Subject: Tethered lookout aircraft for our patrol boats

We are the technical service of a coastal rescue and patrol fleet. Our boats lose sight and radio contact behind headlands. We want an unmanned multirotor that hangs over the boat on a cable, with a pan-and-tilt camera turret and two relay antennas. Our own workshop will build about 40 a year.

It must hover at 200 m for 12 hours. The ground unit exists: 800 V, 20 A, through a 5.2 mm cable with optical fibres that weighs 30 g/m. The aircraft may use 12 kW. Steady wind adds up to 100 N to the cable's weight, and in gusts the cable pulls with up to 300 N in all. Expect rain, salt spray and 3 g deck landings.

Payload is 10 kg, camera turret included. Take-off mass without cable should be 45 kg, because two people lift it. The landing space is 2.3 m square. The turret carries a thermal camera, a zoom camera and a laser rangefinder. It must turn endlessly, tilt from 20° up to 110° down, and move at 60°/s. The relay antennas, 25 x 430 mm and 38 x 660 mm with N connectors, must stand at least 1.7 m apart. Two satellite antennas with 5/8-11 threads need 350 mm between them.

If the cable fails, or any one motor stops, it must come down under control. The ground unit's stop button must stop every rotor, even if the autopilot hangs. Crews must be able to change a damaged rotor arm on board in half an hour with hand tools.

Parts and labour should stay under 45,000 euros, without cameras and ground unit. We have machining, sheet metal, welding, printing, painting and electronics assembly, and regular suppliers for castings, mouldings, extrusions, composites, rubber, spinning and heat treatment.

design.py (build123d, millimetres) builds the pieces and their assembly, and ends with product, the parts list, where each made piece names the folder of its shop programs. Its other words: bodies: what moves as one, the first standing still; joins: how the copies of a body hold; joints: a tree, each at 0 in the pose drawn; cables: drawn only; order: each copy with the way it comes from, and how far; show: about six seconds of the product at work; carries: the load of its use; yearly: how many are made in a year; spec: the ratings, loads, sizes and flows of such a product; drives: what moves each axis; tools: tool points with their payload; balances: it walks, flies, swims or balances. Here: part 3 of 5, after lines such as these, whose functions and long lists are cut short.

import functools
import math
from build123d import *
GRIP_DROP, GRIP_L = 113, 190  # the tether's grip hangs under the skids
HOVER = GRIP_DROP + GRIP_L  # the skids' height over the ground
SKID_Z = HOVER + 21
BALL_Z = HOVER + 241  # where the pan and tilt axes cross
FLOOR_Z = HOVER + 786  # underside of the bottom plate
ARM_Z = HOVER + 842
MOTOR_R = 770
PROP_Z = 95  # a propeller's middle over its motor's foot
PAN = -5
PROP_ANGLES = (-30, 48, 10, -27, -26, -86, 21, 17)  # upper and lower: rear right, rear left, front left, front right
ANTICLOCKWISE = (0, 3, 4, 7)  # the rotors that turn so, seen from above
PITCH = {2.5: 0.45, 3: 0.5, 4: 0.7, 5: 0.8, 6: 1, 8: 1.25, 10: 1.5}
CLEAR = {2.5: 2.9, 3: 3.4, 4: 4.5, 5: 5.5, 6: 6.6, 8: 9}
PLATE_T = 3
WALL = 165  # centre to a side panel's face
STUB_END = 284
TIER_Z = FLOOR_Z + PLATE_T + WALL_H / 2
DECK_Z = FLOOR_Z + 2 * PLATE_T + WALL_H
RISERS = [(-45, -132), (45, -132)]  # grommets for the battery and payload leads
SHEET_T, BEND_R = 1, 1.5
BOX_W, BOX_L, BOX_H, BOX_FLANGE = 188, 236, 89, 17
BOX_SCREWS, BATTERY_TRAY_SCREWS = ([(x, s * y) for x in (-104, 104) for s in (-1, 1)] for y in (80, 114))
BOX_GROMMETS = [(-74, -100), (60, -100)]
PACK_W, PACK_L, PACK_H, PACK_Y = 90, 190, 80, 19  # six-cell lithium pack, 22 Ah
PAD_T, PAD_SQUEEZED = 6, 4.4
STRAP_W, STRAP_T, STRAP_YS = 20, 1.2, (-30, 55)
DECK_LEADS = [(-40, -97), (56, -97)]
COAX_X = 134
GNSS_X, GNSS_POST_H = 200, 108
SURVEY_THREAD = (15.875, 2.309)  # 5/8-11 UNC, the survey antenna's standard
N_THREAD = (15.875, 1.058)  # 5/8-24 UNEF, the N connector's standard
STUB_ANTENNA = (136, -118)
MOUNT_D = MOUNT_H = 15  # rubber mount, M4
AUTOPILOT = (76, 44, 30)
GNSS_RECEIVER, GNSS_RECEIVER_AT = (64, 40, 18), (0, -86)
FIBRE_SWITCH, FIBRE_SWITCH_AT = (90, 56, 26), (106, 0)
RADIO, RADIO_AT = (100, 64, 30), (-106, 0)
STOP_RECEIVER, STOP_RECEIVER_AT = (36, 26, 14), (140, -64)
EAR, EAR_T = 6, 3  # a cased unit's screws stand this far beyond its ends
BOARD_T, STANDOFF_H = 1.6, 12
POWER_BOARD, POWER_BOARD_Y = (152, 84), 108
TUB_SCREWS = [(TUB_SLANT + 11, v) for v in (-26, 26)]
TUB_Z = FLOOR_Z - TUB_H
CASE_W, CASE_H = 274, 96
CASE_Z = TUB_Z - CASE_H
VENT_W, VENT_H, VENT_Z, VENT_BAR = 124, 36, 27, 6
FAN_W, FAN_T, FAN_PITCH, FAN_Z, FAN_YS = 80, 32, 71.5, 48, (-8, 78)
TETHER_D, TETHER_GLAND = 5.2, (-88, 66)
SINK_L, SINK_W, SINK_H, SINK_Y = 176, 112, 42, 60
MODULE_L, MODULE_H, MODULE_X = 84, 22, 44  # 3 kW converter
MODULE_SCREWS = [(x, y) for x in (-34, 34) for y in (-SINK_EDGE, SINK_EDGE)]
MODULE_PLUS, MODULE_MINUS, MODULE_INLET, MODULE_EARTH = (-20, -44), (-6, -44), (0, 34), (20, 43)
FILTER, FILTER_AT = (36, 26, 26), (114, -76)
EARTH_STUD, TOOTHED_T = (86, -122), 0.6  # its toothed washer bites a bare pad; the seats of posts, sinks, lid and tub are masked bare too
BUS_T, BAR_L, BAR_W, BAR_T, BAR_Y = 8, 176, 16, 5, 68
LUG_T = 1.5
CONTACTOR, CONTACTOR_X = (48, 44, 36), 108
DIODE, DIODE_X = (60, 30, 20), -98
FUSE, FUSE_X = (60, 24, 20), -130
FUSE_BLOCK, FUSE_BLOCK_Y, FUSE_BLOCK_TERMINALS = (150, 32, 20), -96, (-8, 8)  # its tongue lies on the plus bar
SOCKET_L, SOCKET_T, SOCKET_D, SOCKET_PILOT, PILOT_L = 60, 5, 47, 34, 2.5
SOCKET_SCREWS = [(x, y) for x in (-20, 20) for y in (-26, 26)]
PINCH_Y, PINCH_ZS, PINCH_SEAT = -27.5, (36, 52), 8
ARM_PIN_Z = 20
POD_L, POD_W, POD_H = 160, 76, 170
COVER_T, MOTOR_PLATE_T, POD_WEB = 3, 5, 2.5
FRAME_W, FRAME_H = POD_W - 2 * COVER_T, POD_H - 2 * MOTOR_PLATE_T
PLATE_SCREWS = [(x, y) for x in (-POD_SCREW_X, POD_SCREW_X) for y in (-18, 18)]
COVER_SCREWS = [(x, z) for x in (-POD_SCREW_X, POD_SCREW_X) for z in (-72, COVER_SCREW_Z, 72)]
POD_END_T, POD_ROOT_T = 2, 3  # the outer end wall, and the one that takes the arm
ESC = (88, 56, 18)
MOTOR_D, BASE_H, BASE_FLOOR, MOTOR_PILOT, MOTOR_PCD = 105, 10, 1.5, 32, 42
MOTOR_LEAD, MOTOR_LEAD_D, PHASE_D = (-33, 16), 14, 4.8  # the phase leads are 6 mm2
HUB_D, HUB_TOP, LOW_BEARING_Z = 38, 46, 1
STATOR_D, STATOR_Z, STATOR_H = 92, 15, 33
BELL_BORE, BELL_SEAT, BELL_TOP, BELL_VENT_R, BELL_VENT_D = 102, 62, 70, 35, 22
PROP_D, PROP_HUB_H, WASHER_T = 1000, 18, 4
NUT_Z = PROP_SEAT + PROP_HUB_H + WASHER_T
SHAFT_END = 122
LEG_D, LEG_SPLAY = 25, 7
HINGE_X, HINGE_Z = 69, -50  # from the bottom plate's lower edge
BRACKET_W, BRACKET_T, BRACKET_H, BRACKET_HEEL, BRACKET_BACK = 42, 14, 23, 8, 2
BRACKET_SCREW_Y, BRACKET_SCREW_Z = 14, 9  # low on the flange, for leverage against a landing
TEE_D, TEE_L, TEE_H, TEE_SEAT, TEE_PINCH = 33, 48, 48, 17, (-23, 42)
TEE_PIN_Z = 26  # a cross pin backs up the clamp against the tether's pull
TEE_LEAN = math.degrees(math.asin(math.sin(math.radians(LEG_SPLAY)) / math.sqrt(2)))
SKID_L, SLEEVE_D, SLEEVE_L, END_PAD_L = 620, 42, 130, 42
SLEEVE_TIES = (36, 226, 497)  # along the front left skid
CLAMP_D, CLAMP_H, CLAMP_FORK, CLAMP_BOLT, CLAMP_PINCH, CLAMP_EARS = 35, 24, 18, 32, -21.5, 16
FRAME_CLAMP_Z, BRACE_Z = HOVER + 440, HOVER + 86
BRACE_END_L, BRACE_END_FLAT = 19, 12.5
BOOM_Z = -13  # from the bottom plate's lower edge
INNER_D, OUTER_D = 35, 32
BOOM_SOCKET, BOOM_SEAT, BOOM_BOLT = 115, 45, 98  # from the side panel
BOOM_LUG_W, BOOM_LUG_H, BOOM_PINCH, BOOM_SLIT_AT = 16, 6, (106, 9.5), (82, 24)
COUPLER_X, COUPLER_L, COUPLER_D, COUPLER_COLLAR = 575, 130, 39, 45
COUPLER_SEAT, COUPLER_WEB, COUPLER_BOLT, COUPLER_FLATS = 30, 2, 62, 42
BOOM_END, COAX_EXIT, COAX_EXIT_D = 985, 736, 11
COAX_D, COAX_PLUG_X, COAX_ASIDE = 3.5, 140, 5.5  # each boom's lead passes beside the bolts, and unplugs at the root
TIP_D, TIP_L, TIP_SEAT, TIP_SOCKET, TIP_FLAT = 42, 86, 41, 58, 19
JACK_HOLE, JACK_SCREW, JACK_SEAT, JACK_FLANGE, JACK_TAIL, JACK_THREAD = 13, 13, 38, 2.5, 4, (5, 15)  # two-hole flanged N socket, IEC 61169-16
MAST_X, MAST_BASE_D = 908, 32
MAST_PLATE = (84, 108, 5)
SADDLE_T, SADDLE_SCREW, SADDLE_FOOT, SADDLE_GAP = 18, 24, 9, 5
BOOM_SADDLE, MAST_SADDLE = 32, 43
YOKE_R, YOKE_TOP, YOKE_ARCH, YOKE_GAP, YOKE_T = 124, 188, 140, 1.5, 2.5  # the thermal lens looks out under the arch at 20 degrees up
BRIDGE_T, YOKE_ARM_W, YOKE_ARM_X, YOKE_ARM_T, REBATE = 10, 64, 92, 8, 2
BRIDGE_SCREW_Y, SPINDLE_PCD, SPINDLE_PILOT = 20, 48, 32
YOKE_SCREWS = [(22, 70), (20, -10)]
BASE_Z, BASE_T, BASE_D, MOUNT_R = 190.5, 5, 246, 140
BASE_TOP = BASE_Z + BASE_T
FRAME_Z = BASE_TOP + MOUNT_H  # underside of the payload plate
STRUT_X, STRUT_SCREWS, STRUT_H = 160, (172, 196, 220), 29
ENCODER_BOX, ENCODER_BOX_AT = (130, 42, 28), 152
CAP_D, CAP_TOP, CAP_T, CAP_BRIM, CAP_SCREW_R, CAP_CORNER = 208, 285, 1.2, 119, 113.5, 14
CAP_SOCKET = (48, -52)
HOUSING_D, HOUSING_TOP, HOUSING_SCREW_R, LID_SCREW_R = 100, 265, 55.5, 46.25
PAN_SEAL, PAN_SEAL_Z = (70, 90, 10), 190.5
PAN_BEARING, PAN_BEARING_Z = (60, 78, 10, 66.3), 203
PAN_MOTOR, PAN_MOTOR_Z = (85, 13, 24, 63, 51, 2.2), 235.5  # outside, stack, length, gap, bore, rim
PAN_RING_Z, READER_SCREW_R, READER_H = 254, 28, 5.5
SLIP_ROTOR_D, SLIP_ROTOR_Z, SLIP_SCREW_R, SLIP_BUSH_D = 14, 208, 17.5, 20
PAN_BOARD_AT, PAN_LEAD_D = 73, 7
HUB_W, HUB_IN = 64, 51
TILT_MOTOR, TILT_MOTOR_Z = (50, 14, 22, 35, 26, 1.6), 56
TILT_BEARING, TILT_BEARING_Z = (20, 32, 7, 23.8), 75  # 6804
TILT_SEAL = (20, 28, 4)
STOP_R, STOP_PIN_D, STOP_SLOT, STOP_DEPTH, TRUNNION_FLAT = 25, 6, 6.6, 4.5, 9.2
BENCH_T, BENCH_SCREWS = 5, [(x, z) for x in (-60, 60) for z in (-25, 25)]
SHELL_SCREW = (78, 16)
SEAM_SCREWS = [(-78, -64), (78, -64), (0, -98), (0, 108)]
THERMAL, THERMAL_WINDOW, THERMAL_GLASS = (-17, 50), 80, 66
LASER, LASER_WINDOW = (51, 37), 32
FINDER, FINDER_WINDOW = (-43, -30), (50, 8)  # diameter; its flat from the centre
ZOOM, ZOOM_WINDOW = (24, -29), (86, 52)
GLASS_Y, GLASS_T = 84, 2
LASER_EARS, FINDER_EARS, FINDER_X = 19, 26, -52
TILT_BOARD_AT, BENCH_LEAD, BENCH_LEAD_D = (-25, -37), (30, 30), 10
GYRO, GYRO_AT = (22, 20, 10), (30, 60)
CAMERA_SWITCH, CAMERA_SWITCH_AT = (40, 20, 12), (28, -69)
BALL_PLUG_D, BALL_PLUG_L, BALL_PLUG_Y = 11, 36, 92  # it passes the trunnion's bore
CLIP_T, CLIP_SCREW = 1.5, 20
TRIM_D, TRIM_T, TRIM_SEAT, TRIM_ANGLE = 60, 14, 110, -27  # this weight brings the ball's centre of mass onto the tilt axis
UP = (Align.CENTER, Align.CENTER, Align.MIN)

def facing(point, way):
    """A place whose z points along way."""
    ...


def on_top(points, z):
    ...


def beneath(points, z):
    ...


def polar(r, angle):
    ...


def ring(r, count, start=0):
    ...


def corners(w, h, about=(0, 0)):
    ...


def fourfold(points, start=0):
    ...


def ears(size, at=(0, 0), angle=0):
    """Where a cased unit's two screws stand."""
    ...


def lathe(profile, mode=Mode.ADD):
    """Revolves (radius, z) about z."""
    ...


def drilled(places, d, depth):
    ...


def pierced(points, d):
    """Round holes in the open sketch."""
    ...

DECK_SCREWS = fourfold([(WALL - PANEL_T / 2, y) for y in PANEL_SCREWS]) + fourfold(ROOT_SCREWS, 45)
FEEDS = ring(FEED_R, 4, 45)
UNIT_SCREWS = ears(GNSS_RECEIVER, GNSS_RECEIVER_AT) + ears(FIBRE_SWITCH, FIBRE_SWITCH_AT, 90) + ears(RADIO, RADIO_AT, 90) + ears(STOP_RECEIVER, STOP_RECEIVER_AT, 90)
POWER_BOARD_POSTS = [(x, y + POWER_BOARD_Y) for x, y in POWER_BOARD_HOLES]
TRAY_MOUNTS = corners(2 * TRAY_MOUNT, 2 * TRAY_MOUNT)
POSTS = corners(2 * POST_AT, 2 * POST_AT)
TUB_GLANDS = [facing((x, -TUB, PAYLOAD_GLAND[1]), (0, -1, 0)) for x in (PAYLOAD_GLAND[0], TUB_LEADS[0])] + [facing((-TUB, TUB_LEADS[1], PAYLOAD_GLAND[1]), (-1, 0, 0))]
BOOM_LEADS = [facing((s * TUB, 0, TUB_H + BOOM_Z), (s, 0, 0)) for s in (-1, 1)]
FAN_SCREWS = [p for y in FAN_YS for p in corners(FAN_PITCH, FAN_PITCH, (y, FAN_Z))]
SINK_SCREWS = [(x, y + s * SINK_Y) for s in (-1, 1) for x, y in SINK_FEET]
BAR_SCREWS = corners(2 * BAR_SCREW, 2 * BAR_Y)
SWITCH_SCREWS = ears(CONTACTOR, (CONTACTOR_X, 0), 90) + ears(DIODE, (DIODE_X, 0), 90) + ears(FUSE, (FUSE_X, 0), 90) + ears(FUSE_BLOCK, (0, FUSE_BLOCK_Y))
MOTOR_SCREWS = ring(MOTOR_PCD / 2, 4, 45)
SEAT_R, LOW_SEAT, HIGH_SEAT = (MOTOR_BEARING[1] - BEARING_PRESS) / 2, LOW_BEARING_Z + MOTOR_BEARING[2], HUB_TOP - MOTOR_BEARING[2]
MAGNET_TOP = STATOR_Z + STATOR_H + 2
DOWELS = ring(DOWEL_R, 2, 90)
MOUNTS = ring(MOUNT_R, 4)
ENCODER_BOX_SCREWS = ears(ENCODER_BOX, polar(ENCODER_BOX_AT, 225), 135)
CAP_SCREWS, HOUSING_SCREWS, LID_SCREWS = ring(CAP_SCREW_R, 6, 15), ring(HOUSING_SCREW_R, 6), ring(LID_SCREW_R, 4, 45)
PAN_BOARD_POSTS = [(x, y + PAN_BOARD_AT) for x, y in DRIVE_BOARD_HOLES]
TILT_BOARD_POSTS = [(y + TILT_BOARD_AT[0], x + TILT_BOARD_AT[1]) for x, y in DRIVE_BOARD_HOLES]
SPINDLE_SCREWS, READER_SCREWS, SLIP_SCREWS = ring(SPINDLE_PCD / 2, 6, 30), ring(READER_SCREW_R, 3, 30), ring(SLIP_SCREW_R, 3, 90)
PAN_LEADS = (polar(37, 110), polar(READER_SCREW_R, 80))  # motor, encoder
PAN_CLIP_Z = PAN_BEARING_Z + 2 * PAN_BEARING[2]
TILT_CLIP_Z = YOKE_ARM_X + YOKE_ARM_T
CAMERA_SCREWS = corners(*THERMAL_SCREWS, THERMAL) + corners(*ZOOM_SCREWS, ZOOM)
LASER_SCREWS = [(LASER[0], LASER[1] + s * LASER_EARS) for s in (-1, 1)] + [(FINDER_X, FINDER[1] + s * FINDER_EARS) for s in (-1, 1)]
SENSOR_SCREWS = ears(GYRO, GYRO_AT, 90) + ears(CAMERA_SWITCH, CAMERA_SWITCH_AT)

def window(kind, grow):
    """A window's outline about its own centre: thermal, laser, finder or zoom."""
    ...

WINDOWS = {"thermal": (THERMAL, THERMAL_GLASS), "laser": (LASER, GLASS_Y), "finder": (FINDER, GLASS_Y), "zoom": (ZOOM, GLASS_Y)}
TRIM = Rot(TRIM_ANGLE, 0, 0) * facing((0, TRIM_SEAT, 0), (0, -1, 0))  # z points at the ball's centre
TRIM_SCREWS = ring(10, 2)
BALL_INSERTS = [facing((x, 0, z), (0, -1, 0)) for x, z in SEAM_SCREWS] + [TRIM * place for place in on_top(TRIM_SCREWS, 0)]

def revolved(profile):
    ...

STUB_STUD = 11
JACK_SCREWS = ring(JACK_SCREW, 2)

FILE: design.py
def laser_head(body, ear):
    """It stands on z = 0 with an ear above and below."""
    with BuildPart() as part:
        Box(*body, align=UP)
        with BuildSketch():
            SlotCenterToCenter(2 * ear, 9, rotation=90)
            pierced(ring(ear, 2, 90), CLEAR[3])
        extrude(amount=4)
        drilled([Pos(0, 0, body[2])], min(body[:2]) - 4, 3)
    return part.part


def glass(kind):
    with BuildPart() as part:
        extrude(window(kind, 1.5), GLASS_T)
    return part.part


PLUG_Z, PLUG_REACH = 30, 40


def payload_socket():
    return revolved([(0, -12), (8, -12), (8, 0), (12, 0), (12, 4), (9, 4), (9, 14), (0, 14)])


def payload_plug():
    with BuildPart() as part:
        lathe([(9, 5), (13, 5), (13, 18), (11.5, 19), (11.5, PLUG_Z + 11, 7), (0, PLUG_Z + 11), (0, 14), (9, 14)])
        with Locations((0, 0, PLUG_Z)):
            Cone(9.5, 7, PLUG_REACH, rotation=(0, 90, 0), align=UP)
    return part.part


INLINE_D, INLINE_L, CONTACT_HALF = 26, 104, 6


def inline_connector(d, length, bore=0):
    """With a bore, the leads run in to its contacts."""
    r, h, neck = d / 2, length / 2, max(0.225 * d, bore / 2 + 0.8)
    with BuildPart() as part:
        lathe([(0, -h), (neck, -h), (0.75 * r, -0.7 * h), (r, -0.65 * h), (r, 0.65 * h), (0.75 * r, 0.7 * h), (neck, h), (0, h)])
        if bore:
            drilled(on_top([(0, 0)], h) + beneath([(0, 0)], -h), bore, h - CONTACT_HALF)
    return part.part


def strap(d, apart, wide, t, play=0):
    """A band drawn round a leg and what lies beside it at +x."""
    def hull(grow):
        a, b = LEG_D / 2 + grow, d / 2 + grow
        lean = math.degrees(math.acos((a - b) / apart))
        p, q = polar(a, lean), polar(b, lean)
        return Wire([Edge.make_three_point_arc(p, (-a, 0), (p[0], -p[1])), Edge.make_line((p[0], -p[1]), (apart + q[0], -q[1])),
                     Edge.make_three_point_arc((apart + q[0], -q[1]), (apart + b, 0), (apart + q[0], q[1])), Edge.make_line((apart + q[0], q[1]), p)])
    with BuildPart() as part:
        extrude(Face(hull(t), [hull(play)]), wide / 2, both=True)
    return part.part


def sleeve_tie():
    """Drawn a little into the foam."""
    r = SLEEVE_D / 2
    with BuildPart() as part:
        with BuildSketch():
            Circle(r + 0.6)
            with Locations((0, r + 1.5)):
                Rectangle(5, 4)
            Circle(r - 0.5, mode=Mode.SUBTRACT)
        extrude(amount=1.8, both=True)
    return part.part


def tether_grip():
    """A woven sleeve round the tether, under the thimble that the bridle runs through."""
    return revolved([(2.7, 0), (9, 0), (12, -8), (12, -22), (8, -34), (7, -110), (5, -GRIP_L), (2.7, -GRIP_L)])


# ================================================================ where everything stands
FLIP, AIR = Rot(180, 0, 0), Pos(0, 0, HOVER)
SIDES = [Rot(0, 0, 90 * k) for k in range(4)]  # right, rear, left, front
DIAGONALS = [Rot(0, 0, 45 + 90 * k) for k in range(4)]  # rear right, rear left, front left, front right
FLOOR, DECK = Pos(0, 0, FLOOR_Z + PLATE_T), Pos(0, 0, DECK_Z)  # the plates' upper faces
TRAY = FLOOR * Pos(0, 0, MOUNT_H)
SHELF = DECK * Pos(0, 0, PLATE_T)  # the battery tray's upper face
CASE = DIAGONALS[0] * Pos(0, 0, CASE_Z)
BUS = DIAGONALS[0] * Pos(0, 0, TUB_Z + SHEET_T + BUS_T)  # the bus plate's upper face
EARTH = CASE * Pos(*EARTH_STUD, SHEET_T)
EARTH_LUGS = [EARTH * Pos(0, 0, TOOTHED_T + k * LUG_T) * Rot(0, 0, 180 * k) for k in range(2)]  # from the filter, to the converters
SINKS = [CASE * Rot(0, 0, 180 * k) * Pos(0, SINK_Y, SHEET_T) for k in range(2)]
MODULES = [sink * Pos(s * MODULE_X, 0, SINK_H) for sink in SINKS for s in (-1, 1)]
BARS = [BUS * Pos(0, s * BAR_Y, 0) for s in (-1, 1)]  # plus, minus
CONVERTER_LUGS = [(0, x) for x in (-64, -24, 24, 64)] + [(1, x) for x in (-50, -38, 38, 50)]  # bar, terminal
BATTERY_LUGS, BOARD_LUG = [(0, 50), (1, -24)], (1, 24)
ARM_LUGS = [(1, x) for x in (64, -8, -64, 8)]  # each takes an arm's two returns, 12 mm2 together
LUGS = {(b, x): BARS[b] * Pos(x, 0, BAR_T) * Rot(0, 0, turn * (1 - 2 * b)) for turn, lugs in ((90, CONVERTER_LUGS + BATTERY_LUGS), (-90, ARM_LUGS + [BOARD_LUG])) for b, x in lugs}
TETHER_INLET = CASE * facing((CASE_W / 2, *TETHER_GLAND), (1, 0, 0))
PAYLOAD_OUTLET, DATA_OUTLET, ENCODER_OUTLET = (Pos(0, 0, TUB_Z) * gland for gland in TUB_GLANDS)
WALL_GLANDS, DECK_GLANDS = [TETHER_INLET, PAYLOAD_OUTLET, DATA_OUTLET, ENCODER_OUTLET], on_top(ring(COAX_X, 2), DECK_Z)
PACKS = [SHELF * Pos(s * PACK_W / 2, PACK_Y, PAD_SQUEEZED) for s in (-1, 1)]
RED_PLUG_Z, BLACK_PLUG_RUN = 117, ((-62, BOX_GROMMETS[0][1], 164), (32, BOX_GROMMETS[0][1] + 16, 132))  # the loops over the cover, from the deck
_start, _end = (Vector(p) for p in BLACK_PLUG_RUN)
BLACK_PLUG = DECK * facing((_start + _end) / 2, _end - _start)
RED_PLUG = DECK * facing((-18, BOX_GROMMETS[0][1], RED_PLUG_Z), (1, 0, 0))
GNSS = [DECK * Pos(x, y, GNSS_POST_H) for x, y in ring(GNSS_X, 2)]


def along_x(x, way=1):
    """z along the frame's x, y up."""
    return Plane((x, 0, 0), x_dir=(0, way, 0), z_dir=(way, 0, 0)).location


ARMS = [d * Pos(0, 0, ARM_Z) for d in DIAGONALS]
PODS = [arm * Pos(MOTOR_R, 0, 0) for arm in ARMS]
SOCKETS = [arm * end for arm in ARMS for end in (along_x(STUB_END), along_x(MOTOR_R - POD_L / 2, -1))]
MOTORS = [pod * side * Pos(0, 0, POD_H / 2) for pod in PODS for side in (Pos(0, 0, 0), FLIP)]
ROTORS = [Pos(m.position) * Rot(180 * (k % 2), 0, 0) * Rot(0, 0, PROP_ANGLES[k] * (-1) ** k) for k, m in enumerate(MOTORS)]
PROPS = [Pos((m * Pos(0, 0, PROP_Z)).position) * Rot(0, 0, angle) for m, angle in zip(MOTORS, PROP_ANGLES)]
COVERS = [pod * Rot(0, 0, turn) * Plane.XZ.offset(FRAME_W / 2).location for pod in PODS for turn in (0, 180)]
ESCS = [pod * side * Plane((0, POD_WEB / 2, 0), x_dir=(0, 0, 1), z_dir=(0, 1, 0)).location for pod in PODS for side in (Pos(0, 0, 0), FLIP)]

BRACKETS = [side * Pos(WALL, 0, FLOOR_Z) for side in SIDES]
LEGS = [b * Pos(HINGE_X, 0, HINGE_Z) * Rot(0, -LEG_SPLAY, 0) for b in BRACKETS]  # z points up the leg from its bolt


def down_leg(k, z):
    return LEGS[k] * Pos(0, 0, (z - FLOOR_Z - HINGE_Z) / math.cos(math.radians(LEG_SPLAY)))


def leg_way(k):
    return Plane(LEGS[k]).z_dir


def square_to(vector, axis):
    return vector - axis * vector.dot(axis)


FEET = [down_leg(k, SKID_Z).position for k in range(4)]
SKID_WAYS = [(FEET[k ^ 1] - FEET[k]).normalized() for k in range(4)]  # from each foot to its partner's
TEES = [Plane(FEET[k], x_dir=SKID_WAYS[k], z_dir=square_to(leg_way(k), SKID_WAYS[k])).location for k in range(4)]
LEG_FEET = [tee * Rot(0, TEE_LEAN, 0) for tee in TEES]  # z points up the leg, y along the cross pin
SKID_MIDDLES = [(FEET[k] + FEET[k + 1]) / 2 for k in (0, 2)]
SKID_ENDS = [facing(SKID_MIDDLES[k // 2] - SKID_WAYS[k] * SKID_L / 2, -SKID_WAYS[k]) for k in range(4)]
FRAME_CLAMPS = [down_leg(k, FRAME_CLAMP_Z) * Rot(0, 0, 180) for k in range(4)]
_bolt = (FRAME_CLAMPS[0] * Pos(CLAMP_BOLT, 0, 0)).position
STRUT_BOLT = (_bolt.X - STRUT_X, _bolt.Z - BALL_Z - FRAME_Z)
BRACE_WAY = (FEET[0] - FEET[3]).normalized()  # from the front leg to the right one
BRACE_CLAMPS = [Plane(down_leg(k, BRACE_Z).position, x_dir=square_to(way, leg_way(k)), z_dir=leg_way(k)).location for k, way in ((3, BRACE_WAY), (0, -BRACE_WAY))]
BRACE_ENDS = [Plane((c * Pos(CLAMP_BOLT, 0, 0)).position, x_dir=Plane(c).y_dir.cross(way), z_dir=way).location for c, way in zip(BRACE_CLAMPS, (-BRACE_WAY, BRACE_WAY))]
BRACE_L = (BRACE_ENDS[1].position - BRACE_ENDS[0].position).length - 2 * BRACE_END_L
CLAMPS = FRAME_CLAMPS + BRACE_CLAMPS
TETHER_PLUG_BY = down_leg(0, HOVER + 258) * Rot(0, 0, 212)
TETHER_PLUG = TETHER_PLUG_BY * Pos((LEG_D + INLINE_D) / 2, 0, 0)
PAYLOAD_CABLE_D, WRAP_APART = 7, 17
WRAP = down_leg(3, HOVER + 622) * Rot(0, 0, 90)
GRIP = AIR * Pos(100, 0, -GRIP_DROP)

BOOMS = [SIDES[k] * Pos(0, 0, FLOOR_Z + BOOM_Z) for k in (0, 2)]
COUPLERS = [boom * along_x(COUPLER_X) for boom in BOOMS]
TIP = BOOMS[1] * along_x(BOOM_END - TIP_SEAT)
SLIM = TIP * Plane((0, TIP_FLAT, TIP_SOCKET), x_dir=(0, 0, 1), z_dir=(0, 1, 0)).location
COAX_PLUGS = [boom * Pos(0, COAX_ASIDE, COAX_ASIDE) * along_x(WALL + COAX_PLUG_X) for boom in BOOMS]
MAST = BOOMS[0] * Pos(MAST_X, (OUTER_D + MAST_BASE_D) / 2 + MAST_PLATE[2], 0)
SADDLES = [BOOMS[0] * Plane((MAST_X + s * BOOM_SADDLE, 0, 0), x_dir=(0, 0, 1), z_dir=(1, 0, 0)).location for s in (-1, 1)] + [MAST * Pos(0, 0, s * MAST_SADDLE) for s in (-1, 1)]

TURRET = Pos(0, 0, BALL_Z)
YOKE = TURRET * Rot(0, 0, PAN)
CHEEKS = [YOKE * along_x(0, way) for way in (1, -1)]  # motor side, encoder side
BENCH = YOKE * Plane.XZ.offset(HUB_W / 2).location
CLIP = CHEEKS[1] * Pos(0, BALL_PLUG_Y, TILT_CLIP_Z)
BALL_PLUG = CLIP * facing((0, 0, BALL_PLUG_D / 2 + CLIP_T), (0, 1, 0))
FRAME = TURRET * Pos(0, 0, FRAME_Z + PLATE_T)  # the payload plate's upper face
PAN_LID = TURRET * Pos(0, 0, HOUSING_TOP + PLATE_T)  # its upper face
PAYLOAD_SOCKET = TURRET * Pos(*CAP_SOCKET, CAP_TOP)
BOARDS = [TURRET * Pos(0, PAN_BOARD_AT, BASE_TOP + STANDOFF_H), BENCH * Pos(*TILT_BOARD_AT, -STANDOFF_H) * Rot(0, 0, 90) * FLIP]
POWER = FLOOR * Pos(0, POWER_BOARD_Y, STANDOFF_H)


def each(frames, places):
    return [frame * place for frame in frames for place in places]


def across(x, half, z):
    """A bolt's head at +y and its nut at -y."""
    return facing((x, half, z), (0, 1, 0)), facing((x, -half, z), (0, -1, 0))


def up(z):
    return [Pos(0, 0, z)]


BOARD_POSTS = each([TURRET], on_top(PAN_BOARD_POSTS, BASE_TOP)) + each([BENCH], beneath(TILT_BOARD_POSTS, 0)) + each([FLOOR], on_top(POWER_BOARD_POSTS, 0))
HINGE_BOLT, BOOM_CROSS, COUPLER_CROSS = across(HINGE_X, BRACKET_W / 2, HINGE_Z), across(BOOM_BOLT, BRACKET_W / 2, BOOM_Z), across(0, COUPLER_FLATS / 2, COUPLER_BOLT)
FORK_BOLT, TEE_BOLT = across(CLAMP_BOLT, CLAMP_FORK / 2, 0), [Rot(0, TEE_LEAN, 0) * p for p in across(TEE_PINCH[0], 7, TEE_PINCH[1])]
PLACES = {
    "Bottom plate": up(FLOOR_Z),
    "Side panel": each(SIDES, [Pos(0, 0, TIER_Z) * along_x(WALL)]),
    "Arm root": each(DIAGONALS, [Pos(STUB_END, 0, TIER_Z)]),
    "Top plate": up(DECK_Z - PLATE_T),
    "Deck screw": beneath(DECK_SCREWS, FLOOR_Z) + on_top(DECK_SCREWS, DECK_Z),
    "Clinch nut": each([FLOOR], on_top(fourfold(TUB_SCREWS, 45), 0)) + beneath(BOX_SCREWS + BATTERY_TRAY_SCREWS, DECK_Z - PLATE_T),
    "Feed grommet": each([FLOOR], on_top(FEEDS + RISERS, 0)) + each([SHELF], on_top(DECK_LEADS, 0)),
    "Rubber mount": each([TURRET], on_top(MOUNTS, BASE_TOP)),
    "Gel mount": each([FLOOR], on_top(TRAY_MOUNTS, 0)),
    "Mount screw": beneath(TRAY_MOUNTS, FLOOR_Z) + each([TRAY], on_top(TRAY_MOUNTS, PLATE_T)) + each([FRAME], on_top(MOUNTS, 0)),
    "Avionics tray": [TRAY],
    "Autopilot": [TRAY * Pos(0, 0, PLATE_T)],
    "Satellite receiver": [FLOOR * Pos(*GNSS_RECEIVER_AT)],
    "Fibre switch": [FLOOR * Pos(*FIBRE_SWITCH_AT) * Rot(0, 0, 90)],
    "Relay radio": [FLOOR * Pos(*RADIO_AT) * Rot(0, 0, 90)],
    "Stop receiver": [FLOOR * Pos(*STOP_RECEIVER_AT) * Rot(0, 0, 90)],
    "Unit screw": each([FLOOR], on_top(UNIT_SCREWS, EAR_T)) + each([TRAY], on_top(ears(AUTOPILOT), PLATE_T + EAR_T)) + each([FRAME], on_top(ENCODER_BOX_SCREWS, EAR_T)),
    "Standoff": BOARD_POSTS,
    "Board screw": each(BOARD_POSTS, up(STANDOFF_H + BOARD_T)),
    "Power board": [POWER],
    "Converter case": [CASE],
    "Vent screen": [CASE * Pos(0, 0, VENT_Z) * along_x(SHEET_T - CASE_W / 2)],
    "Fan": [CASE * Pos(0, y, FAN_Z) * along_x(CASE_W / 2 - SHEET_T, -1) for y in FAN_YS],
    "Fan screw": [CASE * facing((CASE_W / 2, y, z), (1, 0, 0)) for y, z in FAN_SCREWS],
    "Cable gland": WALL_GLANDS + DECK_GLANDS,
    "Gland nut": each(WALL_GLANDS, beneath([(0, 0)], -SHEET_T)) + each(DECK_GLANDS, beneath([(0, 0)], -PLATE_T)),
    "Inlet filter": [CASE * Pos(*FILTER_AT, SHEET_T) * Rot(0, 0, 90)],
    "Filter screw": each([CASE], beneath(ears(FILTER, FILTER_AT, 90), 0)),
    "Filter nut": each([CASE], on_top(ears(FILTER, FILTER_AT, 90), SHEET_T + EAR_T)),
    "Earth screw": each([CASE], beneath([EARTH_STUD], 0)),
    "Earth washer": [EARTH],
    "Earth terminal": EARTH_LUGS,
    "Earth nut": each(EARTH_LUGS[1:], up(LUG_T)),
    "Heat sink": SINKS,
    "Sink screw": each([CASE], beneath(SINK_SCREWS, 0)),
    "Air baffle": [CASE * Pos(0, 0, SHEET_T) * along_x(-SINK_L / 2, -1)],
    "Converter": MODULES,
    "Terminal cap": each(MODULES, on_top([MODULE_INLET], MODULE_H)),
    "Converter screw": each(MODULES, on_top(MODULE_SCREWS, 4)),
    "Converter post": each([CASE], on_top(POSTS, SHEET_T)),
    "Case screw": each([CASE], beneath(POSTS, 0)),
    "Converter lid": [CASE * Pos(0, 0, CASE_H - SHEET_T)],
    "Tub": up(TUB_Z),
    "Tub grommet": each(up(TUB_Z), BOOM_LEADS),
    "Bus plate": [BUS * Pos(0, 0, -BUS_T)],
    "Post screw": each([BUS], on_top(POSTS, 0)),
    "Busbar": BARS,
    "Busbar screw": each([BUS], on_top(BAR_SCREWS, BAR_T)),
    "Ring terminal": [LUGS[at] for at in CONVERTER_LUGS + ARM_LUGS],
    "Battery terminal": [LUGS[at] for at in BATTERY_LUGS],
    "Board terminal": [LUGS[BOARD_LUG]],
    "Fuse block": [BUS * Pos(0, FUSE_BLOCK_Y, 0)],
    "Terminal screw": each(LUGS.values(), up(LUG_T)) + each(BARS[:1], on_top([(x, 0) for x in FUSE_BLOCK_TERMINALS], BAR_T + LUG_T)),
    "Contactor": [BUS * Pos(CONTACTOR_X, 0, 0) * Rot(0, 0, 90)],
    "Ideal diode": [BUS * Pos(DIODE_X, 0, 0) * Rot(0, 0, 90)],
    "Battery fuse": [BUS * Pos(FUSE_X, 0, 0) * Rot(0, 0, 90)],
    "Switchgear screw": each([BUS], on_top(SWITCH_SCREWS, EAR_T)),
    "Flange screw": beneath(fourfold(TUB_SCREWS, 45), FLOOR_Z - SHEET_T) + each([SHELF], on_top(BATTERY_TRAY_SCREWS, 0)),
    "Battery tray": [DECK],
    "Battery pad": [SHELF * Pos(0, PACK_Y, 0)],
    "Battery": PACKS,
    "Battery strap": [SHELF * Plane.XZ.offset(-y).location for y in STRAP_YS],
    "Red battery plug": [RED_PLUG],
    "Black battery plug": [BLACK_PLUG],
    "Battery cover": [SHELF * Pos(0, 0, BOX_H) * Rot(0, 180, 0)],
    "Cover screw": each([SHELF], on_top(BOX_SCREWS, SHEET_T)),
    "Cover grommet": each([SHELF], on_top(BOX_GROMMETS, BOX_H)),
    "Antenna post": on_top(ring(GNSS_X, 2), DECK_Z),
    "Antenna post screw": beneath(ring(GNSS_X, 2), DECK_Z - PLATE_T),
    "Satellite antenna base": GNSS,
    "Satellite antenna dome": GNSS,
    "Stub antenna": on_top([STUB_ANTENNA], DECK_Z),
    "Stub antenna nut": beneath([STUB_ANTENNA], DECK_Z - PLATE_T),
    "Arm socket": SOCKETS,
    "Socket screw": each(SOCKETS, on_top(SOCKET_SCREWS, SOCKET_T)),
    "Socket pinch screw": each(SOCKETS, [facing((PINCH_SEAT, PINCH_Y, z), (1, 0, 0)) for z in PINCH_ZS]),
    "Arm pin": each(SOCKETS, [facing((0, SOCKET_D / 2, ARM_PIN_Z), (0, 1, 0))]),
    "Arm plug": SOCKETS[::2],
    "Arm receptacle": SOCKETS[::2],
    "Arm tube": each(SOCKETS[::2], up(SOCKET_T)),
    "Arm bung": each(SOCKETS[1::2], up(ARM_PIN_Z + 6)),
    "Pod frame": PODS,
    "Lamp": each(PODS, [along_x(POD_L / 2)]),
    "Lamp nut": each(PODS, [along_x(POD_L / 2 - POD_END_T, -1)]),
    "Speed controller": ESCS,
    "Controller screw": each(ESCS[::2], on_top(ears(ESC), EAR_T)),
    "Controller nut": each(ESCS[::2], beneath(ears(ESC), -POD_WEB - EAR_T)),
    "Pod cover": COVERS,
    "Pod cover screw": each(COVERS, on_top(COVER_SCREWS, COVER_T)),
    "Motor plate": each(MOTORS, up(-MOTOR_PLATE_T)),
    "Plate screw": each(MOTORS, on_top(PLATE_SCREWS, 0)),
    "Motor screw": each(MOTORS, beneath(MOTOR_SCREWS, -MOTOR_PLATE_T)),
    "Motor base": MOTORS,
    "Motor grommet": each(MOTORS, on_top([MOTOR_LEAD], BASE_FLOOR)),
    "Motor stator": each(MOTORS, up(STATOR_Z)),
    "Motor bearing outer ring": each(MOTORS, up(LOW_BEARING_Z) + up(HIGH_SEAT)),
    "Motor bearing inner ring": each(MOTORS, up(LOW_BEARING_Z) + up(HIGH_SEAT)),
    "Motor shaft": ROTORS,
    "Motor circlip": each(ROTORS, up(LOW_BEARING_Z - 1.05)),
    "Motor bell": ROTORS,
    "Magnet ring": each(ROTORS, up(MAGNET_TOP)),
    "Prop adapter": each(ROTORS, up(BELL_TOP)),
    "Prop dowel": each(ROTORS, on_top(DOWELS, BELL_TOP - 6)),
    "Anticlockwise propeller": [p for k, p in enumerate(PROPS) if k in ANTICLOCKWISE],
    "Clockwise propeller": [p for k, p in enumerate(PROPS) if k not in ANTICLOCKWISE],
    "Prop washer": each(ROTORS, up(NUT_Z - WASHER_T)),
    "Prop nut": each(ROTORS, up(NUT_Z)),
    "Boom bracket": BRACKETS[::2],
    "Leg bracket": BRACKETS[1::2],
    "Bracket screw": each(BRACKETS, [facing((BRACKET_T, y, BRACKET_SCREW_Z), (1, 0, 0)) for y in (-BRACKET_SCREW_Y, BRACKET_SCREW_Y)]),
    "Leg eye": LEGS,
    "Leg bolt": each(BRACKETS, HINGE_BOLT[:1]),
    "Leg nut": each(BRACKETS, HINGE_BOLT[1:]),
    "Dark leg": each(LEG_FEET[::2], up(TEE_SEAT)),
    "White leg": each(LEG_FEET[1::2], up(TEE_SEAT)),
    "Frame clamp": FRAME_CLAMPS,
    "Brace clamp": BRACE_CLAMPS,
    "Clamp pinch screw": each(CLAMPS, across(CLAMP_PINCH, CLAMP_EARS / 2, 0)[:1]),
    "Fork bolt": each(CLAMPS, FORK_BOLT[:1]),
    "Fork nut": each(CLAMPS, FORK_BOLT[1:]),
    "Brace end": BRACE_ENDS,
    "Brace": [BRACE_ENDS[0] * Pos(0, 0, -BRACE_END_L - BRACE_L)],
    "Skid tee": TEES,
    "Tee pin": each(LEG_FEET, [Pos(0, 15, TEE_PIN_Z) * Rot(-90, 0, 0)]),
    "Tee screw": each(TEES, TEE_BOLT[:1]),
    "Tee nut": each(TEES, TEE_BOLT[1:]),
    "Skid": each(SKID_ENDS[::2], up(-SKID_L)),
    "Skid sleeve": each(TEES, [along_x(TEE_L / 2)]),
    "Skid plug": SKID_ENDS,
    "End pad": [SKID_ENDS[2] * Pos(0, 0, -END_PAD_L)],
    "Sleeve tie": each(TEES[2:3], [along_x(x - (SKID_ENDS[2].position - FEET[2]).length) for x in SLEEVE_TIES]),
    "Tether connector": [TETHER_PLUG],
    "Cable tie": each([TETHER_PLUG_BY], up(-22) + up(22)),
    "Cable wrap": [WRAP],
    "Tether grip": [GRIP],
    "Inner boom": each(BOOMS, [along_x(WALL + BOOM_SEAT) * Rot(0, 0, 90)]),
    "Boom coupler": COUPLERS,
    "Outer boom": each(COUPLERS, [Pos(0, 0, COUPLER_SEAT + COUPLER_WEB) * Rot(0, 0, 180)]),
    "Boom bolt": each(BRACKETS[::2], BOOM_CROSS[:1]) + each(COUPLERS, COUPLER_CROSS[:1]),
    "Boom nut": each(BRACKETS[::2], BOOM_CROSS[1:]) + each(COUPLERS, COUPLER_CROSS[1:]),
    "Boom pinch screw": each(BRACKETS[::2], across(BOOM_PINCH[0], BOOM_LUG_W / 2, BOOM_PINCH[1])[:1]),
    "Boom coax plug": COAX_PLUGS,
    "Boom grommet": [BOOMS[0] * along_x(COAX_EXIT) * Rot(0, 0, 180)],
    "Boom tip": [TIP],
    "Boom plug": [BOOMS[0] * along_x(BOOM_END)],
    "Antenna socket": [SLIM],
    "Antenna socket screw": each([SLIM], on_top(JACK_SCREWS, JACK_FLANGE)),
    "Slim antenna foot": [SLIM],
    "Slim antenna radome": [SLIM],
    "Antenna plate": [BOOMS[0] * Pos(MAST_X, 0, 0) * Plane.XZ.offset(-OUTER_D / 2 - MAST_PLATE[2]).location],
    "Saddle": SADDLES,
    "Saddle screw": each(SADDLES, [facing((x, SADDLE_FOOT, 0), (0, 1, 0)) for x in (-SADDLE_SCREW, SADDLE_SCREW)]),
    "Thick antenna foot": [MAST],
    "Thick antenna radome": [MAST],
    "Payload plate": each([FRAME], up(-PLATE_T)),
    "Payload strut": each(SIDES, [Pos(STRUT_X, 0, BALL_Z + FRAME_Z) * Plane.XZ.location]),
    "Strut screw": each([FRAME], on_top(fourfold([(x, 0) for x in STRUT_SCREWS]), 0)),
    "Video encoder": [FRAME * Pos(*polar(ENCODER_BOX_AT, 225)) * Rot(0, 0, 135)],
    "Turret base": each([TURRET], up(BASE_Z)),
    "Turret screw": each([TURRET], beneath(MOUNTS, BASE_Z)),
    "Turret cap": [TURRET * Pos(0, 0, CAP_TOP - CAP_T) * FLIP],
    "Cap screw": each([TURRET], on_top(CAP_SCREWS, BASE_TOP + CAP_T)),
    "Payload socket": [PAYLOAD_SOCKET],
    "Payload socket nut": each([PAYLOAD_SOCKET], beneath([(0, 0)], -CAP_T)),
    "Payload plug": [PAYLOAD_SOCKET],
    "Pan housing": [TURRET],
    "Housing screw": each([TURRET], on_top(HOUSING_SCREWS, BASE_TOP + 5)),
    "Pan seal": each([TURRET], up(PAN_SEAL_Z)),
    "Pan bearing outer ring": each([TURRET], up(PAN_BEARING_Z) + up(PAN_BEARING_Z + PAN_BEARING[2])),
    "Pan bearing inner ring": each([TURRET], up(PAN_BEARING_Z) + up(PAN_BEARING_Z + PAN_BEARING[2])),
    "Housing circlip": each([TURRET], up(PAN_CLIP_Z + 0.05)),
    "Spindle circlip": each([YOKE], up(PAN_CLIP_Z + 0.05)),
    "Pan stator": each([TURRET], up(PAN_MOTOR_Z)),
    "Pan rotor": each([YOKE], up(PAN_MOTOR_Z)),
    "Pan spindle": [YOKE],
    "Pan encoder ring": each([YOKE], up(PAN_RING_Z)),
    "Pan encoder reader": each([TURRET], up(HOUSING_TOP)),
    "Pan lid": each([TURRET], up(HOUSING_TOP)),
    "Lid grommet": each([PAN_LID], on_top(PAN_LEADS[:1], 0)),
    "Lid screw": each([PAN_LID], on_top(LID_SCREWS + READER_SCREWS, 0) + on_top(SLIP_SCREWS, 2.5)),
    "Slip ring bush": each([YOKE], up(SLIP_ROTOR_Z + 1)),
    "Slip ring case": [PAN_LID],
    "Slip ring rotor": [PAN_LID],
    "Drive board": BOARDS,
    "Yoke bridge": each([YOKE], up(YOKE_TOP)),
    "Bridge screw": each([YOKE], beneath(SPINDLE_SCREWS, YOKE_TOP - BRIDGE_T)),
    "Yoke arm": each(CHEEKS, up(YOKE_ARM_X)),
    "Yoke arm screw": each(CHEEKS, on_top([(s * BRIDGE_SCREW_Y, YOKE_TOP - BRIDGE_T / 2) for s in (-1, 1)], TILT_CLIP_Z)),
    "Stop pin": [CHEEKS[0] * Pos(0, STOP_R, TILT_CLIP_Z - 16)],
    "Trunnion": CHEEKS,
    "Trunnion bung": [CHEEKS[0] * Pos(0, 0, TILT_CLIP_Z - 6)],
    "Trunnion cable bung": [CHEEKS[1] * Pos(0, 0, TILT_CLIP_Z - 6)],
    "Trunnion circlip": each(CHEEKS, up(TILT_CLIP_Z + 0.05)),
    "Trunnion set screw": each(CHEEKS, [facing((0, -TRUNNION_FLAT - 20, YOKE_ARM_X + YOKE_ARM_T / 2), (0, -1, 0))]),
    "Ball connector": [BALL_PLUG],
    "Connector clip": [CLIP],
    "Clip screw": [CLIP * Pos(CLIP_SCREW, 0, CLIP_T)],
    "Yoke shell": [YOKE, YOKE * Rot(0, 0, 180)],
    "Yoke shell screw": each([YOKE, YOKE * Rot(0, 0, 180)], [facing((s * (TILT_CLIP_Z + 4), -y, z), (s, 0, 0)) for y, z in YOKE_SCREWS for s in (-1, 1)]),
    "Tilt hub": CHEEKS,
    "Tilt seal": each(CHEEKS, beneath([(0, 0)], TILT_BEARING_Z + TILT_BEARING[2] + TILT_SEAL[2])),
    "Tilt bearing outer ring": each(CHEEKS, up(TILT_BEARING_Z)),
    "Tilt bearing inner ring": each(CHEEKS, up(TILT_BEARING_Z)),
    "Tilt stator": [CHEEKS[0] * Pos(0, 0, TILT_MOTOR_Z)],
    "Tilt rotor": [CHEEKS[0] * Pos(0, 0, TILT_MOTOR_Z)],
    "Tilt encoder reader": [CHEEKS[1] * Pos(0, 0, TILT_MOTOR_Z + TILT_MOTOR[1] - 6)],
    "Tilt encoder ring": [CHEEKS[1] * Pos(0, 0, TILT_MOTOR_Z + TILT_MOTOR[1] - 11.5)],
    "Optical bench": [BENCH],
    "Bench grommet": each([BENCH], on_top([BENCH_LEAD], BENCH_T)),
    "Bench screw": each([BENCH], on_top(BENCH_SCREWS, BENCH_T)),
    "Thermal camera": [BENCH * Pos(*THERMAL)],
    "Zoom camera": [BENCH * Pos(*ZOOM)],
    "Camera screw": each([BENCH], on_top(CAMERA_SCREWS, BENCH_T)),
    "Laser emitter": [BENCH * Pos(*LASER, BENCH_T)],
    "Laser receiver": [BENCH * Pos(FINDER_X, FINDER[1], BENCH_T)],
    "Laser screw": each([BENCH], on_top(LASER_SCREWS, BENCH_T + 4)),
    "Gyro": [BENCH * Pos(*GYRO_AT) * Rot(0, 0, 90) * FLIP],
    "Camera switch": [BENCH * Pos(*CAMERA_SWITCH_AT) * FLIP],
    "Sensor screw": each([BENCH], beneath(SENSOR_SCREWS, -EAR_T)),
    "Ball front": [YOKE],
    "Ball rear": [YOKE],
    **{kind.capitalize() + " window": [YOKE * Plane.XZ.offset(y).location * Pos(*at)] for kind, (at, y) in WINDOWS.items()},
    "Ball insert": each([YOKE], BALL_INSERTS),
    "Trim weight": [YOKE * TRIM],
    "Trim screw": each([YOKE * TRIM], on_top(TRIM_SCREWS, TRIM_T)),
    "Ball screw": [YOKE * facing((s * SHELL_SCREW[0], side * (HUB_W / 2 + 4), SHELL_SCREW[1]), (0, side, 0)) for side in (1, -1) for s in (-1, 1)] + [YOKE * facing((x, -5, z), (0, -1, 0)) for x, z in SEAM_SCREWS],
}


# ================================================================ the product
AL, SHEET, STAINLESS, NYLON = "aluminium 6061-T6", "aluminium 5052-H32", "stainless steel 316", "PA12"
SHAFT_STEEL = "stainless steel 420"
GREY, WHITE, DARK = "#c2c6c3 paint", "#ecebe8 paint", "#33343f paint"
BLACK, BRIGHT = "black anodised", "anodised aluminium"
ROTOR_MOTOR = "frameless outer-rotor brushless motor 92 x 33, 36 slots, 42 poles, 80 KV, 50 V 54 A, 70 A peak"
PAN_DRIVE = "frameless torque motor 85 x 13, bore 51, 1.4 N m, gimbal winding 24 V 1.2 A, 2.4 A peak"
TILT_DRIVE = "frameless torque motor 50 x 14, bore 26, 0.42 N m, gimbal winding 24 V 0.8 A, 1.6 A peak"
PAN_RINGS = "thin section bearing 60 x 78 x 10, radial, sealed"  # the turret's weight preloads the pair
PAN_ENCODER = "off-axis magnetic encoder ring and reader 62, bore 40, absolute 19 bit, 5 V"
TILT_ENCODER = "off-axis magnetic encoder ring and reader 40, bore 26, absolute 18 bit, 5 V"
SLIP_RING = "capsule slip ring 22 mm, 12 ways, 3 A, Ethernet"
GEL_MOUNT = "gel anti-vibration mount 15 x 15 M4, two tapped holes, 0.6 N/mm, for 0.3 to 1 N"  # 0.19 kg on four swings at 18 Hz, under the rotors' 29 and 58
SATELLITE = "satellite survey antenna 100 mm, 5/8-11 thread"
SLIM_ANTENNA = "glass-fibre antenna 25 x 430, N connector"
THICK_ANTENNA = "glass-fibre antenna 38 x 660, N connector"


def made(folder, material, finish, **more):
    return {"folder": folder, "material": material, "finish": finish, **more}


def standard(name):
    return {"bought": name, "finish": "stainless steel"}


def unit(name, material, finish, grams, **more):
    return {"bought": name, "material": material, "finish": finish, "grams": grams, **more}


def thread(male, d, start, end, at=(0, 0), pitch=None):
    return {"male": male, "d": d, "pitch": pitch or PITCH[d], "from": [*at, start], "to": [*at, end]}


MOUNT_THREADS = [thread(False, 4, 0, 4), thread(False, 4, MOUNT_H, MOUNT_H - 4)]
PIECES = {
    "Bottom plate": made("bottom_plate", AL, GREY),
    "Side panel": made("side_panel", AL, GREY),
    "Arm root": made("arm_root", AL, GREY),
    "Top plate": made("top_plate", AL, GREY),
    "Deck screw": standard("ISO7380 M4x10"),
    "Clinch nut": standard("CLINCH M4"),
    "Feed grommet": unit("rubber grommet for a 30 mm hole, 30 x 24, 3 mm panel", "rubber", "black rubber", 4, flexible=True),
    "Rubber mount": unit("anti-vibration mount 15 x 15 M4, two tapped holes, 100 N", "steel plates with a bonded core", "black rubber", 7, threads=MOUNT_THREADS),
    "Gel mount": unit(GEL_MOUNT, "steel plates with a bonded core", "#7fb0d8 rubber", 5, threads=MOUNT_THREADS),
    "Mount screw": standard("ISO7380 M4x6"),
    "Avionics tray": made("avionics_tray", AL, BLACK),
    "Autopilot": unit("autopilot with inertial sensors, barometer, compass and two supply inputs, 5 V 3 W", "aluminium", "#d9731f paint", 110),
    "Satellite receiver": unit("two-antenna RTK satellite receiver, 5 V 2 W", "aluminium", BLACK, 70),
    "Fibre switch": unit("fibre-to-Ethernet switch, 12 V 5 W", "aluminium", BLACK, 170),
    "Relay radio": unit("relay and backup radio, two antenna ports, 12 V 12 W", "aluminium", BLACK, 280),
    "Stop receiver": unit("flight termination receiver 900 MHz, 12 V 1 W, with a 5 A contact", "aluminium", "#c8302e paint", 30),
    "Unit screw": standard("ISO4762 M3x6"),
    "Standoff": unit("male-female hexagon standoff M3 x 12 + 6, 5.5 across flats, brass", "brass", "brass", 2.67, threads=[thread(True, 3, -0.75, -6), thread(False, 3, STANDOFF_H, STANDOFF_H - 6)]),
    "Board screw": standard("ISO4762 M3x6"),
    "Power board": made("power_board", "FR4", "green"),
    "Converter case": made("converter_case", SHEET, GREY),
    "Vent screen": made("vent_screen", SHEET, "#6b5652 paint"),
    "Fan": unit("axial fan 80 x 80 x 32, IP68, 12 V 10 W, 135 m3/h, 220 Pa, with M4 inserts", "pbt, glass-filled", "black plastic", 130, threads=[thread(False, 4, 0, FAN_T, at) for at in corners(FAN_PITCH, FAN_PITCH)]),
    "Fan screw": standard("ISO7380 M4x10"),
    "Cable gland": {"bought": "GLAND M12", "finish": "grey plastic"},
    "Gland nut": standard("ISO4035 M12x1.5"),
    "Inlet filter": unit("fused inlet filter with precharge, fibre breakout and sealed plugs, 1000 V DC 25 A", "aluminium", "aluminium", 90),
    "Filter screw": standard("ISO7380 M3x10"),
    "Filter nut": standard("ISO10511 M3"),
    "Earth screw": standard("ISO7380 M5x16"),
    "Earth washer": unit("toothed lock washer DIN 6798 A 5.3", "stainless spring steel", "stainless steel", 0.3),
    "Earth terminal": unit("bare ring terminal 4 mm2, M5", "copper", "tin", 1.5),
    "Earth nut": standard("ISO7040 M5"),
    "Heat sink": made("heat_sink", "aluminium 6063-T6", BLACK),
    "Sink screw": standard("ISO7380 M4x10"),
    "Air baffle": made("air_baffle", "foam", "black foam"),
    "Converter": unit("isolated, potted DC-DC converter module, 800 V to 50 V, 3 kW, adjustable current limit, 97.5 % efficient, with earth terminal", "aluminium", BLACK, 420),
    "Terminal cap": unit("silicone cap for an 11 x 8 terminal, pierced for 4 mm leads", "rubber", "black rubber", 0.8),
    "Converter screw": standard("ISO4762 M3x12"),
    "Converter post": made("converter_post", AL, BRIGHT),
    "Case screw": standard("ISO7380 M5x12"),
    "Converter lid": made("converter_lid", SHEET, GREY),
    "Tub": made("tub", SHEET, GREY),
    "Tub grommet": unit("rubber grommet for a 16 mm hole, 16 x 11, 1 mm panel", "rubber", "black rubber", 1.4, flexible=True),
    "Bus plate": made("bus_plate", "phenolic laminate", "#7a4a26 plastic"),
    "Post screw": standard("ISO4762 M5x20"),
    "Busbar": made("busbar", "copper", "tin"),
    "Busbar screw": standard("ISO4762 M3x12"),
    "Ring terminal": unit("bare ring terminal for 10 to 16 mm2, M5", "copper", "tin", 4),
    "Battery terminal": unit("bare ring terminal 25 mm2, M5", "copper", "tin", 7),

    "Board terminal": unit("bare ring terminal 2.5 mm2, M5", "copper", "tin", 1),
    "Fuse block": unit("fuse block 58 V 400 A with a copper input tongue, eight 70 A fuses and one of 15 A", "plastic", "black plastic", 200),
    "Terminal screw": standard("ISO4762 M5x8"),
    "Contactor": unit("sealed latching DC contactor 400 A with precharge, two self-interrupting coils 12 V 2 A", "plastic", "black plastic", 270),
    "Ideal diode": unit("ideal diode module 80 V 400 A", "aluminium", BLACK, 95),
    "Battery fuse": unit("bolt-down fuse 400 A 58 V in its holder, with a tap fused at 5 A", "plastic", "black plastic", 70),
    "Switchgear screw": standard("ISO4762 M3x10"),
    "Flange screw": standard("ISO7380 M4x8"),
    "Battery tray": made("battery_tray", AL, GREY),
    "Battery pad": made("battery_pad", "foam", "black foam"),
    "Battery": unit("lithium polymer battery 6S 22.2 V 22 Ah 25C, with protection board and thermistor", "lithium polymer", "#28508c plastic", 2550),
    "Battery strap": unit("hook-and-loop battery strap 20 x 600", "PA6 webbing", "black fabric", 9, flexible=True),
    "Red battery plug": unit("in-line bullet plug pair 10 mm, 300 A, 500 A for 30 s, red", "PA6", "#c8302e plastic", 28),
    "Black battery plug": unit("in-line anti-spark bullet plug pair 10 mm, 300 A, 500 A for 30 s, black", "PA6", "black plastic", 28),
    "Battery cover": made("battery_cover", SHEET, GREY),
    "Cover screw": standard("ISO7380 M4x10"),
    "Cover grommet": unit("rubber grommet, blind, for a 25 mm hole, 25 x 19, 1 mm panel", "rubber", "black rubber", 2.8, flexible=True),
    "Antenna post": made("antenna_post", AL, GREY, threads=[thread(True, SURVEY_THREAD[0], GNSS_POST_H + 5, GNSS_POST_H + 18, pitch=SURVEY_THREAD[1])]),
    "Antenna post screw": standard("ISO4762 M8x20"),
    "Satellite antenna base": unit(SATELLITE, "aluminium", GREY, 110, threads=[thread(False, SURVEY_THREAD[0], 0, 20, pitch=SURVEY_THREAD[1])]),
    "Satellite antenna dome": unit(SATELLITE, "plastic", "white plastic", 40),
    "Stub antenna": unit("stub antenna 900 MHz, M6 stud", "plastic", "black plastic", 12, threads=[thread(True, 6, 0, -STUB_STUD)]),
    "Stub antenna nut": standard("ISO7040 M6"),
    "Arm socket": made("arm_socket", AL, GREY),
    "Socket screw": standard("ISO4762 M5x14"),
    "Socket pinch screw": standard("ISO4762 M4x16"),
    "Arm pin": standard("ISO7380 M4x6"),
    "Arm plug": unit("blind-mate plug 29 mm, keyed, 4 contacts of 80 A and 4 for signals", "PA6", "black plastic", 24),
    "Arm receptacle": unit("blind-mate receptacle 30 mm, keyed, 4 crimp contacts of 80 A and 4 for signals", "PA6", "black plastic", 22),
    "Arm tube": made("arm_tube", AL, GREY),
    "Arm bung": made("arm_bung", "foam", "black foam"),
    "Pod frame": made("pod_frame", AL, GREY),
    "Lamp": unit("LED navigation lamp 12 V 1 W, M12 x 1", "plastic", "#1c1c22 plastic", 6, threads=[thread(True, 12, 0, -14, pitch=1)]),
    "Lamp nut": standard("ISO4035 M12x1"),
    "Speed controller": unit("potted brushless speed controller 80 V 80 A, CAN, freewheeling without regeneration, with sockets and a 12 V lamp output", "aluminium", BLACK, 130),
    "Controller screw": standard("ISO4762 M3x14"),
    "Controller nut": standard("ISO10511 M3"),
    "Pod cover": made("pod_cover", NYLON, GREY),
    "Pod cover screw": standard("ISO10642 M3x10"),
    "Motor plate": made("motor_plate", AL, GREY),
    "Plate screw": standard("ISO7380 M4x12"),
    "Motor screw": standard("ISO4762 M4x14"),
    "Motor base": made("motor_base", AL, BLACK),
    "Motor grommet": unit("rubber grommet for a 14 mm hole, 14 x 11, 6.5 mm panel", "rubber", "black rubber", 1.3, flexible=True),
    "Motor stator": unit(ROTOR_MOTOR, "laminated silicon steel, copper", "copper", 660),
    "Motor bearing outer ring": standard("BEARING 6001"),
    "Motor bearing inner ring": standard("BEARING 6001"),
    "Motor shaft": made("motor_shaft", SHAFT_STEEL, "stainless steel", threads=[thread(True, 10, NUT_Z - 3, SHAFT_END)]),
    "Motor circlip": unit("shaft circlip DIN 471 12 x 1, groove 11.5 x 1.1", "stainless spring steel", "stainless steel", 0.5, flexible=True),
    "Motor bell": made("motor_bell", AL, BLACK),
    "Magnet ring": unit(ROTOR_MOTOR, "steel ring with neodymium magnets", "nickel", 353),
    "Prop adapter": made("prop_adapter", AL, BRIGHT),
    "Prop dowel": standard("ISO2338 4x30"),
    "Anticlockwise propeller": unit("carbon propeller 39.4 x 13.5 inch, anticlockwise", "carbon laminate over foam", "#17181d plastic", 240),
    "Clockwise propeller": unit("carbon propeller 39.4 x 13.5 inch, clockwise", "carbon laminate over foam", "#17181d plastic", 240),
    "Prop washer": made("prop_washer", AL, BRIGHT),
    "Prop nut": standard("ISO7040 M10"),
    "Boom bracket": made("boom_bracket", AL, GREY),
    "Leg bracket": made("leg_bracket", AL, GREY),
    "Bracket screw": standard("ISO4762 M6x25"),
    "Leg eye": made("leg_eye", AL, BRIGHT),
    "Leg bolt": standard("ISO4762 M6x50"),
    "Leg nut": standard("ISO7040 M6"),
    "Dark leg": made("leg", AL, DARK),
    "White leg": made("leg", AL, WHITE),
    "Frame clamp": made("leg_clamp", AL, BRIGHT),
    "Brace clamp": made("leg_clamp", AL, BLACK),
    "Clamp pinch screw": standard("ISO4762 M4x16"),
    "Fork bolt": standard("ISO4762 M5x25"),
    "Fork nut": standard("ISO7040 M5"),
    "Brace end": made("brace_end", AL, BLACK),
    "Brace": made("brace", AL, DARK),
    "Skid tee": made("skid_tee", NYLON, "black plastic"),
    "Tee pin": unit("slotted spring pin ISO 8752 4 x 30, heavy duty, stainless", "stainless spring steel", "stainless steel", 1.77),
    "Tee screw": standard("ISO4762 M4x20"),
    "Tee nut": standard("ISO10511 M4"),
    "Skid": made("skid", AL, DARK),
    "Skid sleeve": made("skid_sleeve", "foam", "black foam"),
    "Skid plug": unit("ribbed tube end plug for tube dia. 25 x 1-2.5", "LDPE", "black plastic", 3, flexible=True),
    "End pad": made("end_pad", "foam", "black foam"),
    "Sleeve tie": unit("cable tie 200 x 3.6", "PA6", "#b9bcc2 plastic", 0.7, flexible=True),
    "Tether connector": unit("in-line bayonet connector pair, 1000 V 25 A with two fibres", "aluminium", "#4a4b50 paint", 120),
    "Cable tie": unit("cable tie 200 x 5", "PA6", "black plastic", 1, flexible=True),
    "Cable wrap": unit("adhesive cloth tape 38 mm, wound", "fabric", "white fabric", 4, flexible=True),
    "Tether grip": unit("woven cable grip with thimble for 5 mm cable, 2 kN", "aramid", "#d5d2cf fabric", 40),
    "Inner boom": made("inner_boom", AL, DARK),
    "Boom coupler": made("boom_coupler", AL, BLACK),
    "Outer boom": made("outer_boom", AL, DARK),
    "Boom bolt": standard("ISO4762 M5x50"),
    "Boom nut": standard("ISO7040 M5"),
    "Boom pinch screw": standard("ISO4762 M4x16"),
    "Boom coax plug": unit("in-line SMA plug pair, 50 ohm", "brass", "brass", 7),
    "Boom grommet": unit("rubber grommet for an 11 mm hole, 11 x 8, 1.5 mm panel", "rubber", "black rubber", 0.6, flexible=True),
    "Boom tip": made("boom_tip", AL, GREY),
    "Boom plug": unit("ribbed tube end plug for tube dia. 32 x 1-2.5", "LDPE", "black plastic", 4, flexible=True),
    "Antenna socket": unit("two-hole flanged N socket with its lead, 50 ohm", "brass", "nickel", 28, threads=[thread(True, N_THREAD[0], *JACK_THREAD, pitch=N_THREAD[1])]),
    "Antenna socket screw": standard("ISO7380 M3x8"),
    "Slim antenna foot": unit(SLIM_ANTENNA, "brass", "nickel", 50, threads=[thread(False, N_THREAD[0], JACK_THREAD[0] + 1, JACK_THREAD[1], pitch=N_THREAD[1])]),
    "Slim antenna radome": unit(SLIM_ANTENNA, "glass fibre", "white plastic", 130),
    "Antenna plate": made("antenna_plate", AL, BLACK),
    "Saddle": made("saddle", AL, "#3a3c42 anodised"),
    "Saddle screw": standard("ISO4762 M5x30"),
    "Thick antenna foot": unit(THICK_ANTENNA, "aluminium", "aluminium", 170),
    "Thick antenna radome": unit(THICK_ANTENNA, "glass fibre", "white plastic", 260),
    "Payload plate": made("payload_plate", AL, "#56625f paint"),
    "Payload strut": made("payload_strut", AL, "#a8957a anodised"),
    "Strut screw": standard("ISO4762 M3x12"),
    "Video encoder": unit("HD video encoder, 24 V 6 W", "aluminium", "#1d2030 paint", 180),
    "Turret base": made("turret_base", AL, WHITE),
    "Turret screw": standard("ISO4762 M4x8"),
    "Turret cap": made("turret_cap", "aluminium 3003-H14", WHITE),
    "Cap screw": standard("ISO7380 M3x6"),
    "Payload socket": unit("circular bulkhead socket M16, 12 ways of 5 A, IP67", "brass", "nickel", 25, threads=[thread(True, 16, 0, -12, pitch=1.5), thread(True, 18, 4, 14, pitch=1)]),
    "Payload socket nut": unit("panel nut M16 x 1.5", "brass", "nickel", 4, threads=[thread(False, 16, 0, 3, pitch=1.5)]),
    "Payload plug": unit("angled circular plug, 12 ways of 5 A, keyed, IP67", "zinc", "#34353a paint", 55, threads=[thread(False, 18, 5, 14, pitch=1)]),
    "Pan housing": made("pan_housing", AL, BLACK),
    "Housing screw": standard("ISO4762 M4x10"),
    "Pan seal": unit("rotary shaft seal 70 x 90 x 10, type A, nbr", "rubber", "black rubber", 55),
    "Pan bearing outer ring": unit(PAN_RINGS, "bearing steel", "ground steel", 60),
    "Pan bearing inner ring": unit(PAN_RINGS, "bearing steel", "ground steel", 43),
    "Housing circlip": unit("spiral circlip without lugs for a 78 bore, 5 x 2.5, groove 81 x 2.65", "spring steel", "blackened spring steel", 22, flexible=True),
    "Spindle circlip": unit("spiral circlip without lugs for a 60 shaft, 4.5 x 2, groove 57 x 2.15", "spring steel", "blackened spring steel", 13, flexible=True),
    "Pan stator": unit(PAN_DRIVE, "laminated silicon steel, copper", "copper", 333),
    "Pan rotor": unit(PAN_DRIVE, "steel ring with neodymium magnets", "nickel", 120),
    "Pan spindle": made("pan_spindle", AL, "hard anodised aluminium"),
    "Pan encoder ring": unit(PAN_ENCODER, "steel", "black magnetic rim on steel", 55),
    "Pan encoder reader": unit(PAN_ENCODER, "aluminium", "green", 20, threads=[thread(False, 3, 0, -READER_H, at) for at in READER_SCREWS]),
    "Pan lid": made("pan_lid", AL, BLACK),
    "Lid grommet": unit("rubber grommet for a 7 mm hole, 7 x 4, 3 mm panel", "rubber", "black rubber", 0.4, flexible=True),
    "Lid screw": standard("ISO4762 M3x8"),
    "Slip ring bush": unit("rubber sleeve for a 20 mm bore and a 14 mm shaft, 10 long", "rubber", "black rubber", 2.2),
    "Slip ring case": unit(SLIP_RING, "plastic", "black plastic", 35),
    "Slip ring rotor": unit(SLIP_RING, "plastic", "black plastic", 10),
    "Drive board": made("drive_board", "FR4", "green"),
    "Yoke bridge": made("yoke_bridge", AL, BLACK),
    "Bridge screw": standard("ISO10642 M4x20"),
    "Yoke arm": made("yoke_arm", AL, BLACK),
    "Yoke arm screw": standard("ISO4762 M4x16"),
    "Stop pin": standard("ISO2338 6x16"),
    "Trunnion": made("trunnion", STAINLESS, "stainless steel"),
    "Trunnion bung": unit("rubber bung for a 13 mm bore", "rubber", "black rubber", 1.5),
    "Trunnion cable bung": unit("rubber bung for a 13 mm bore, pierced and slit for a 4 mm lead", "rubber", "black rubber", 1.4),
    "Trunnion circlip": unit("shaft circlip DIN 471 20 x 1.2, groove 19 x 1.3", "stainless spring steel", "stainless steel", 1.3, flexible=True),
    "Trunnion set screw": standard("ISO4026 M4x20"),
    "Ball connector": unit("in-line push-pull plug pair 11 mm, keyed, 10 ways of 2.5 A", "aluminium", "nickel", 9),
    "Connector clip": unit("P-clip 11 mm, M3", "PA6", "black plastic", 1),
    "Clip screw": standard("ISO4762 M3x8"),
    "Yoke shell": made("yoke_shell", NYLON, WHITE),
    "Yoke shell screw": standard("ISO4762 M3x12"),
    "Tilt hub": made("tilt_hub", AL, BLACK),
    "Tilt seal": unit("rotary shaft seal 20 x 28 x 4, nbr", "rubber", "black rubber", 2),
    "Tilt bearing outer ring": standard("BEARING 6804"),
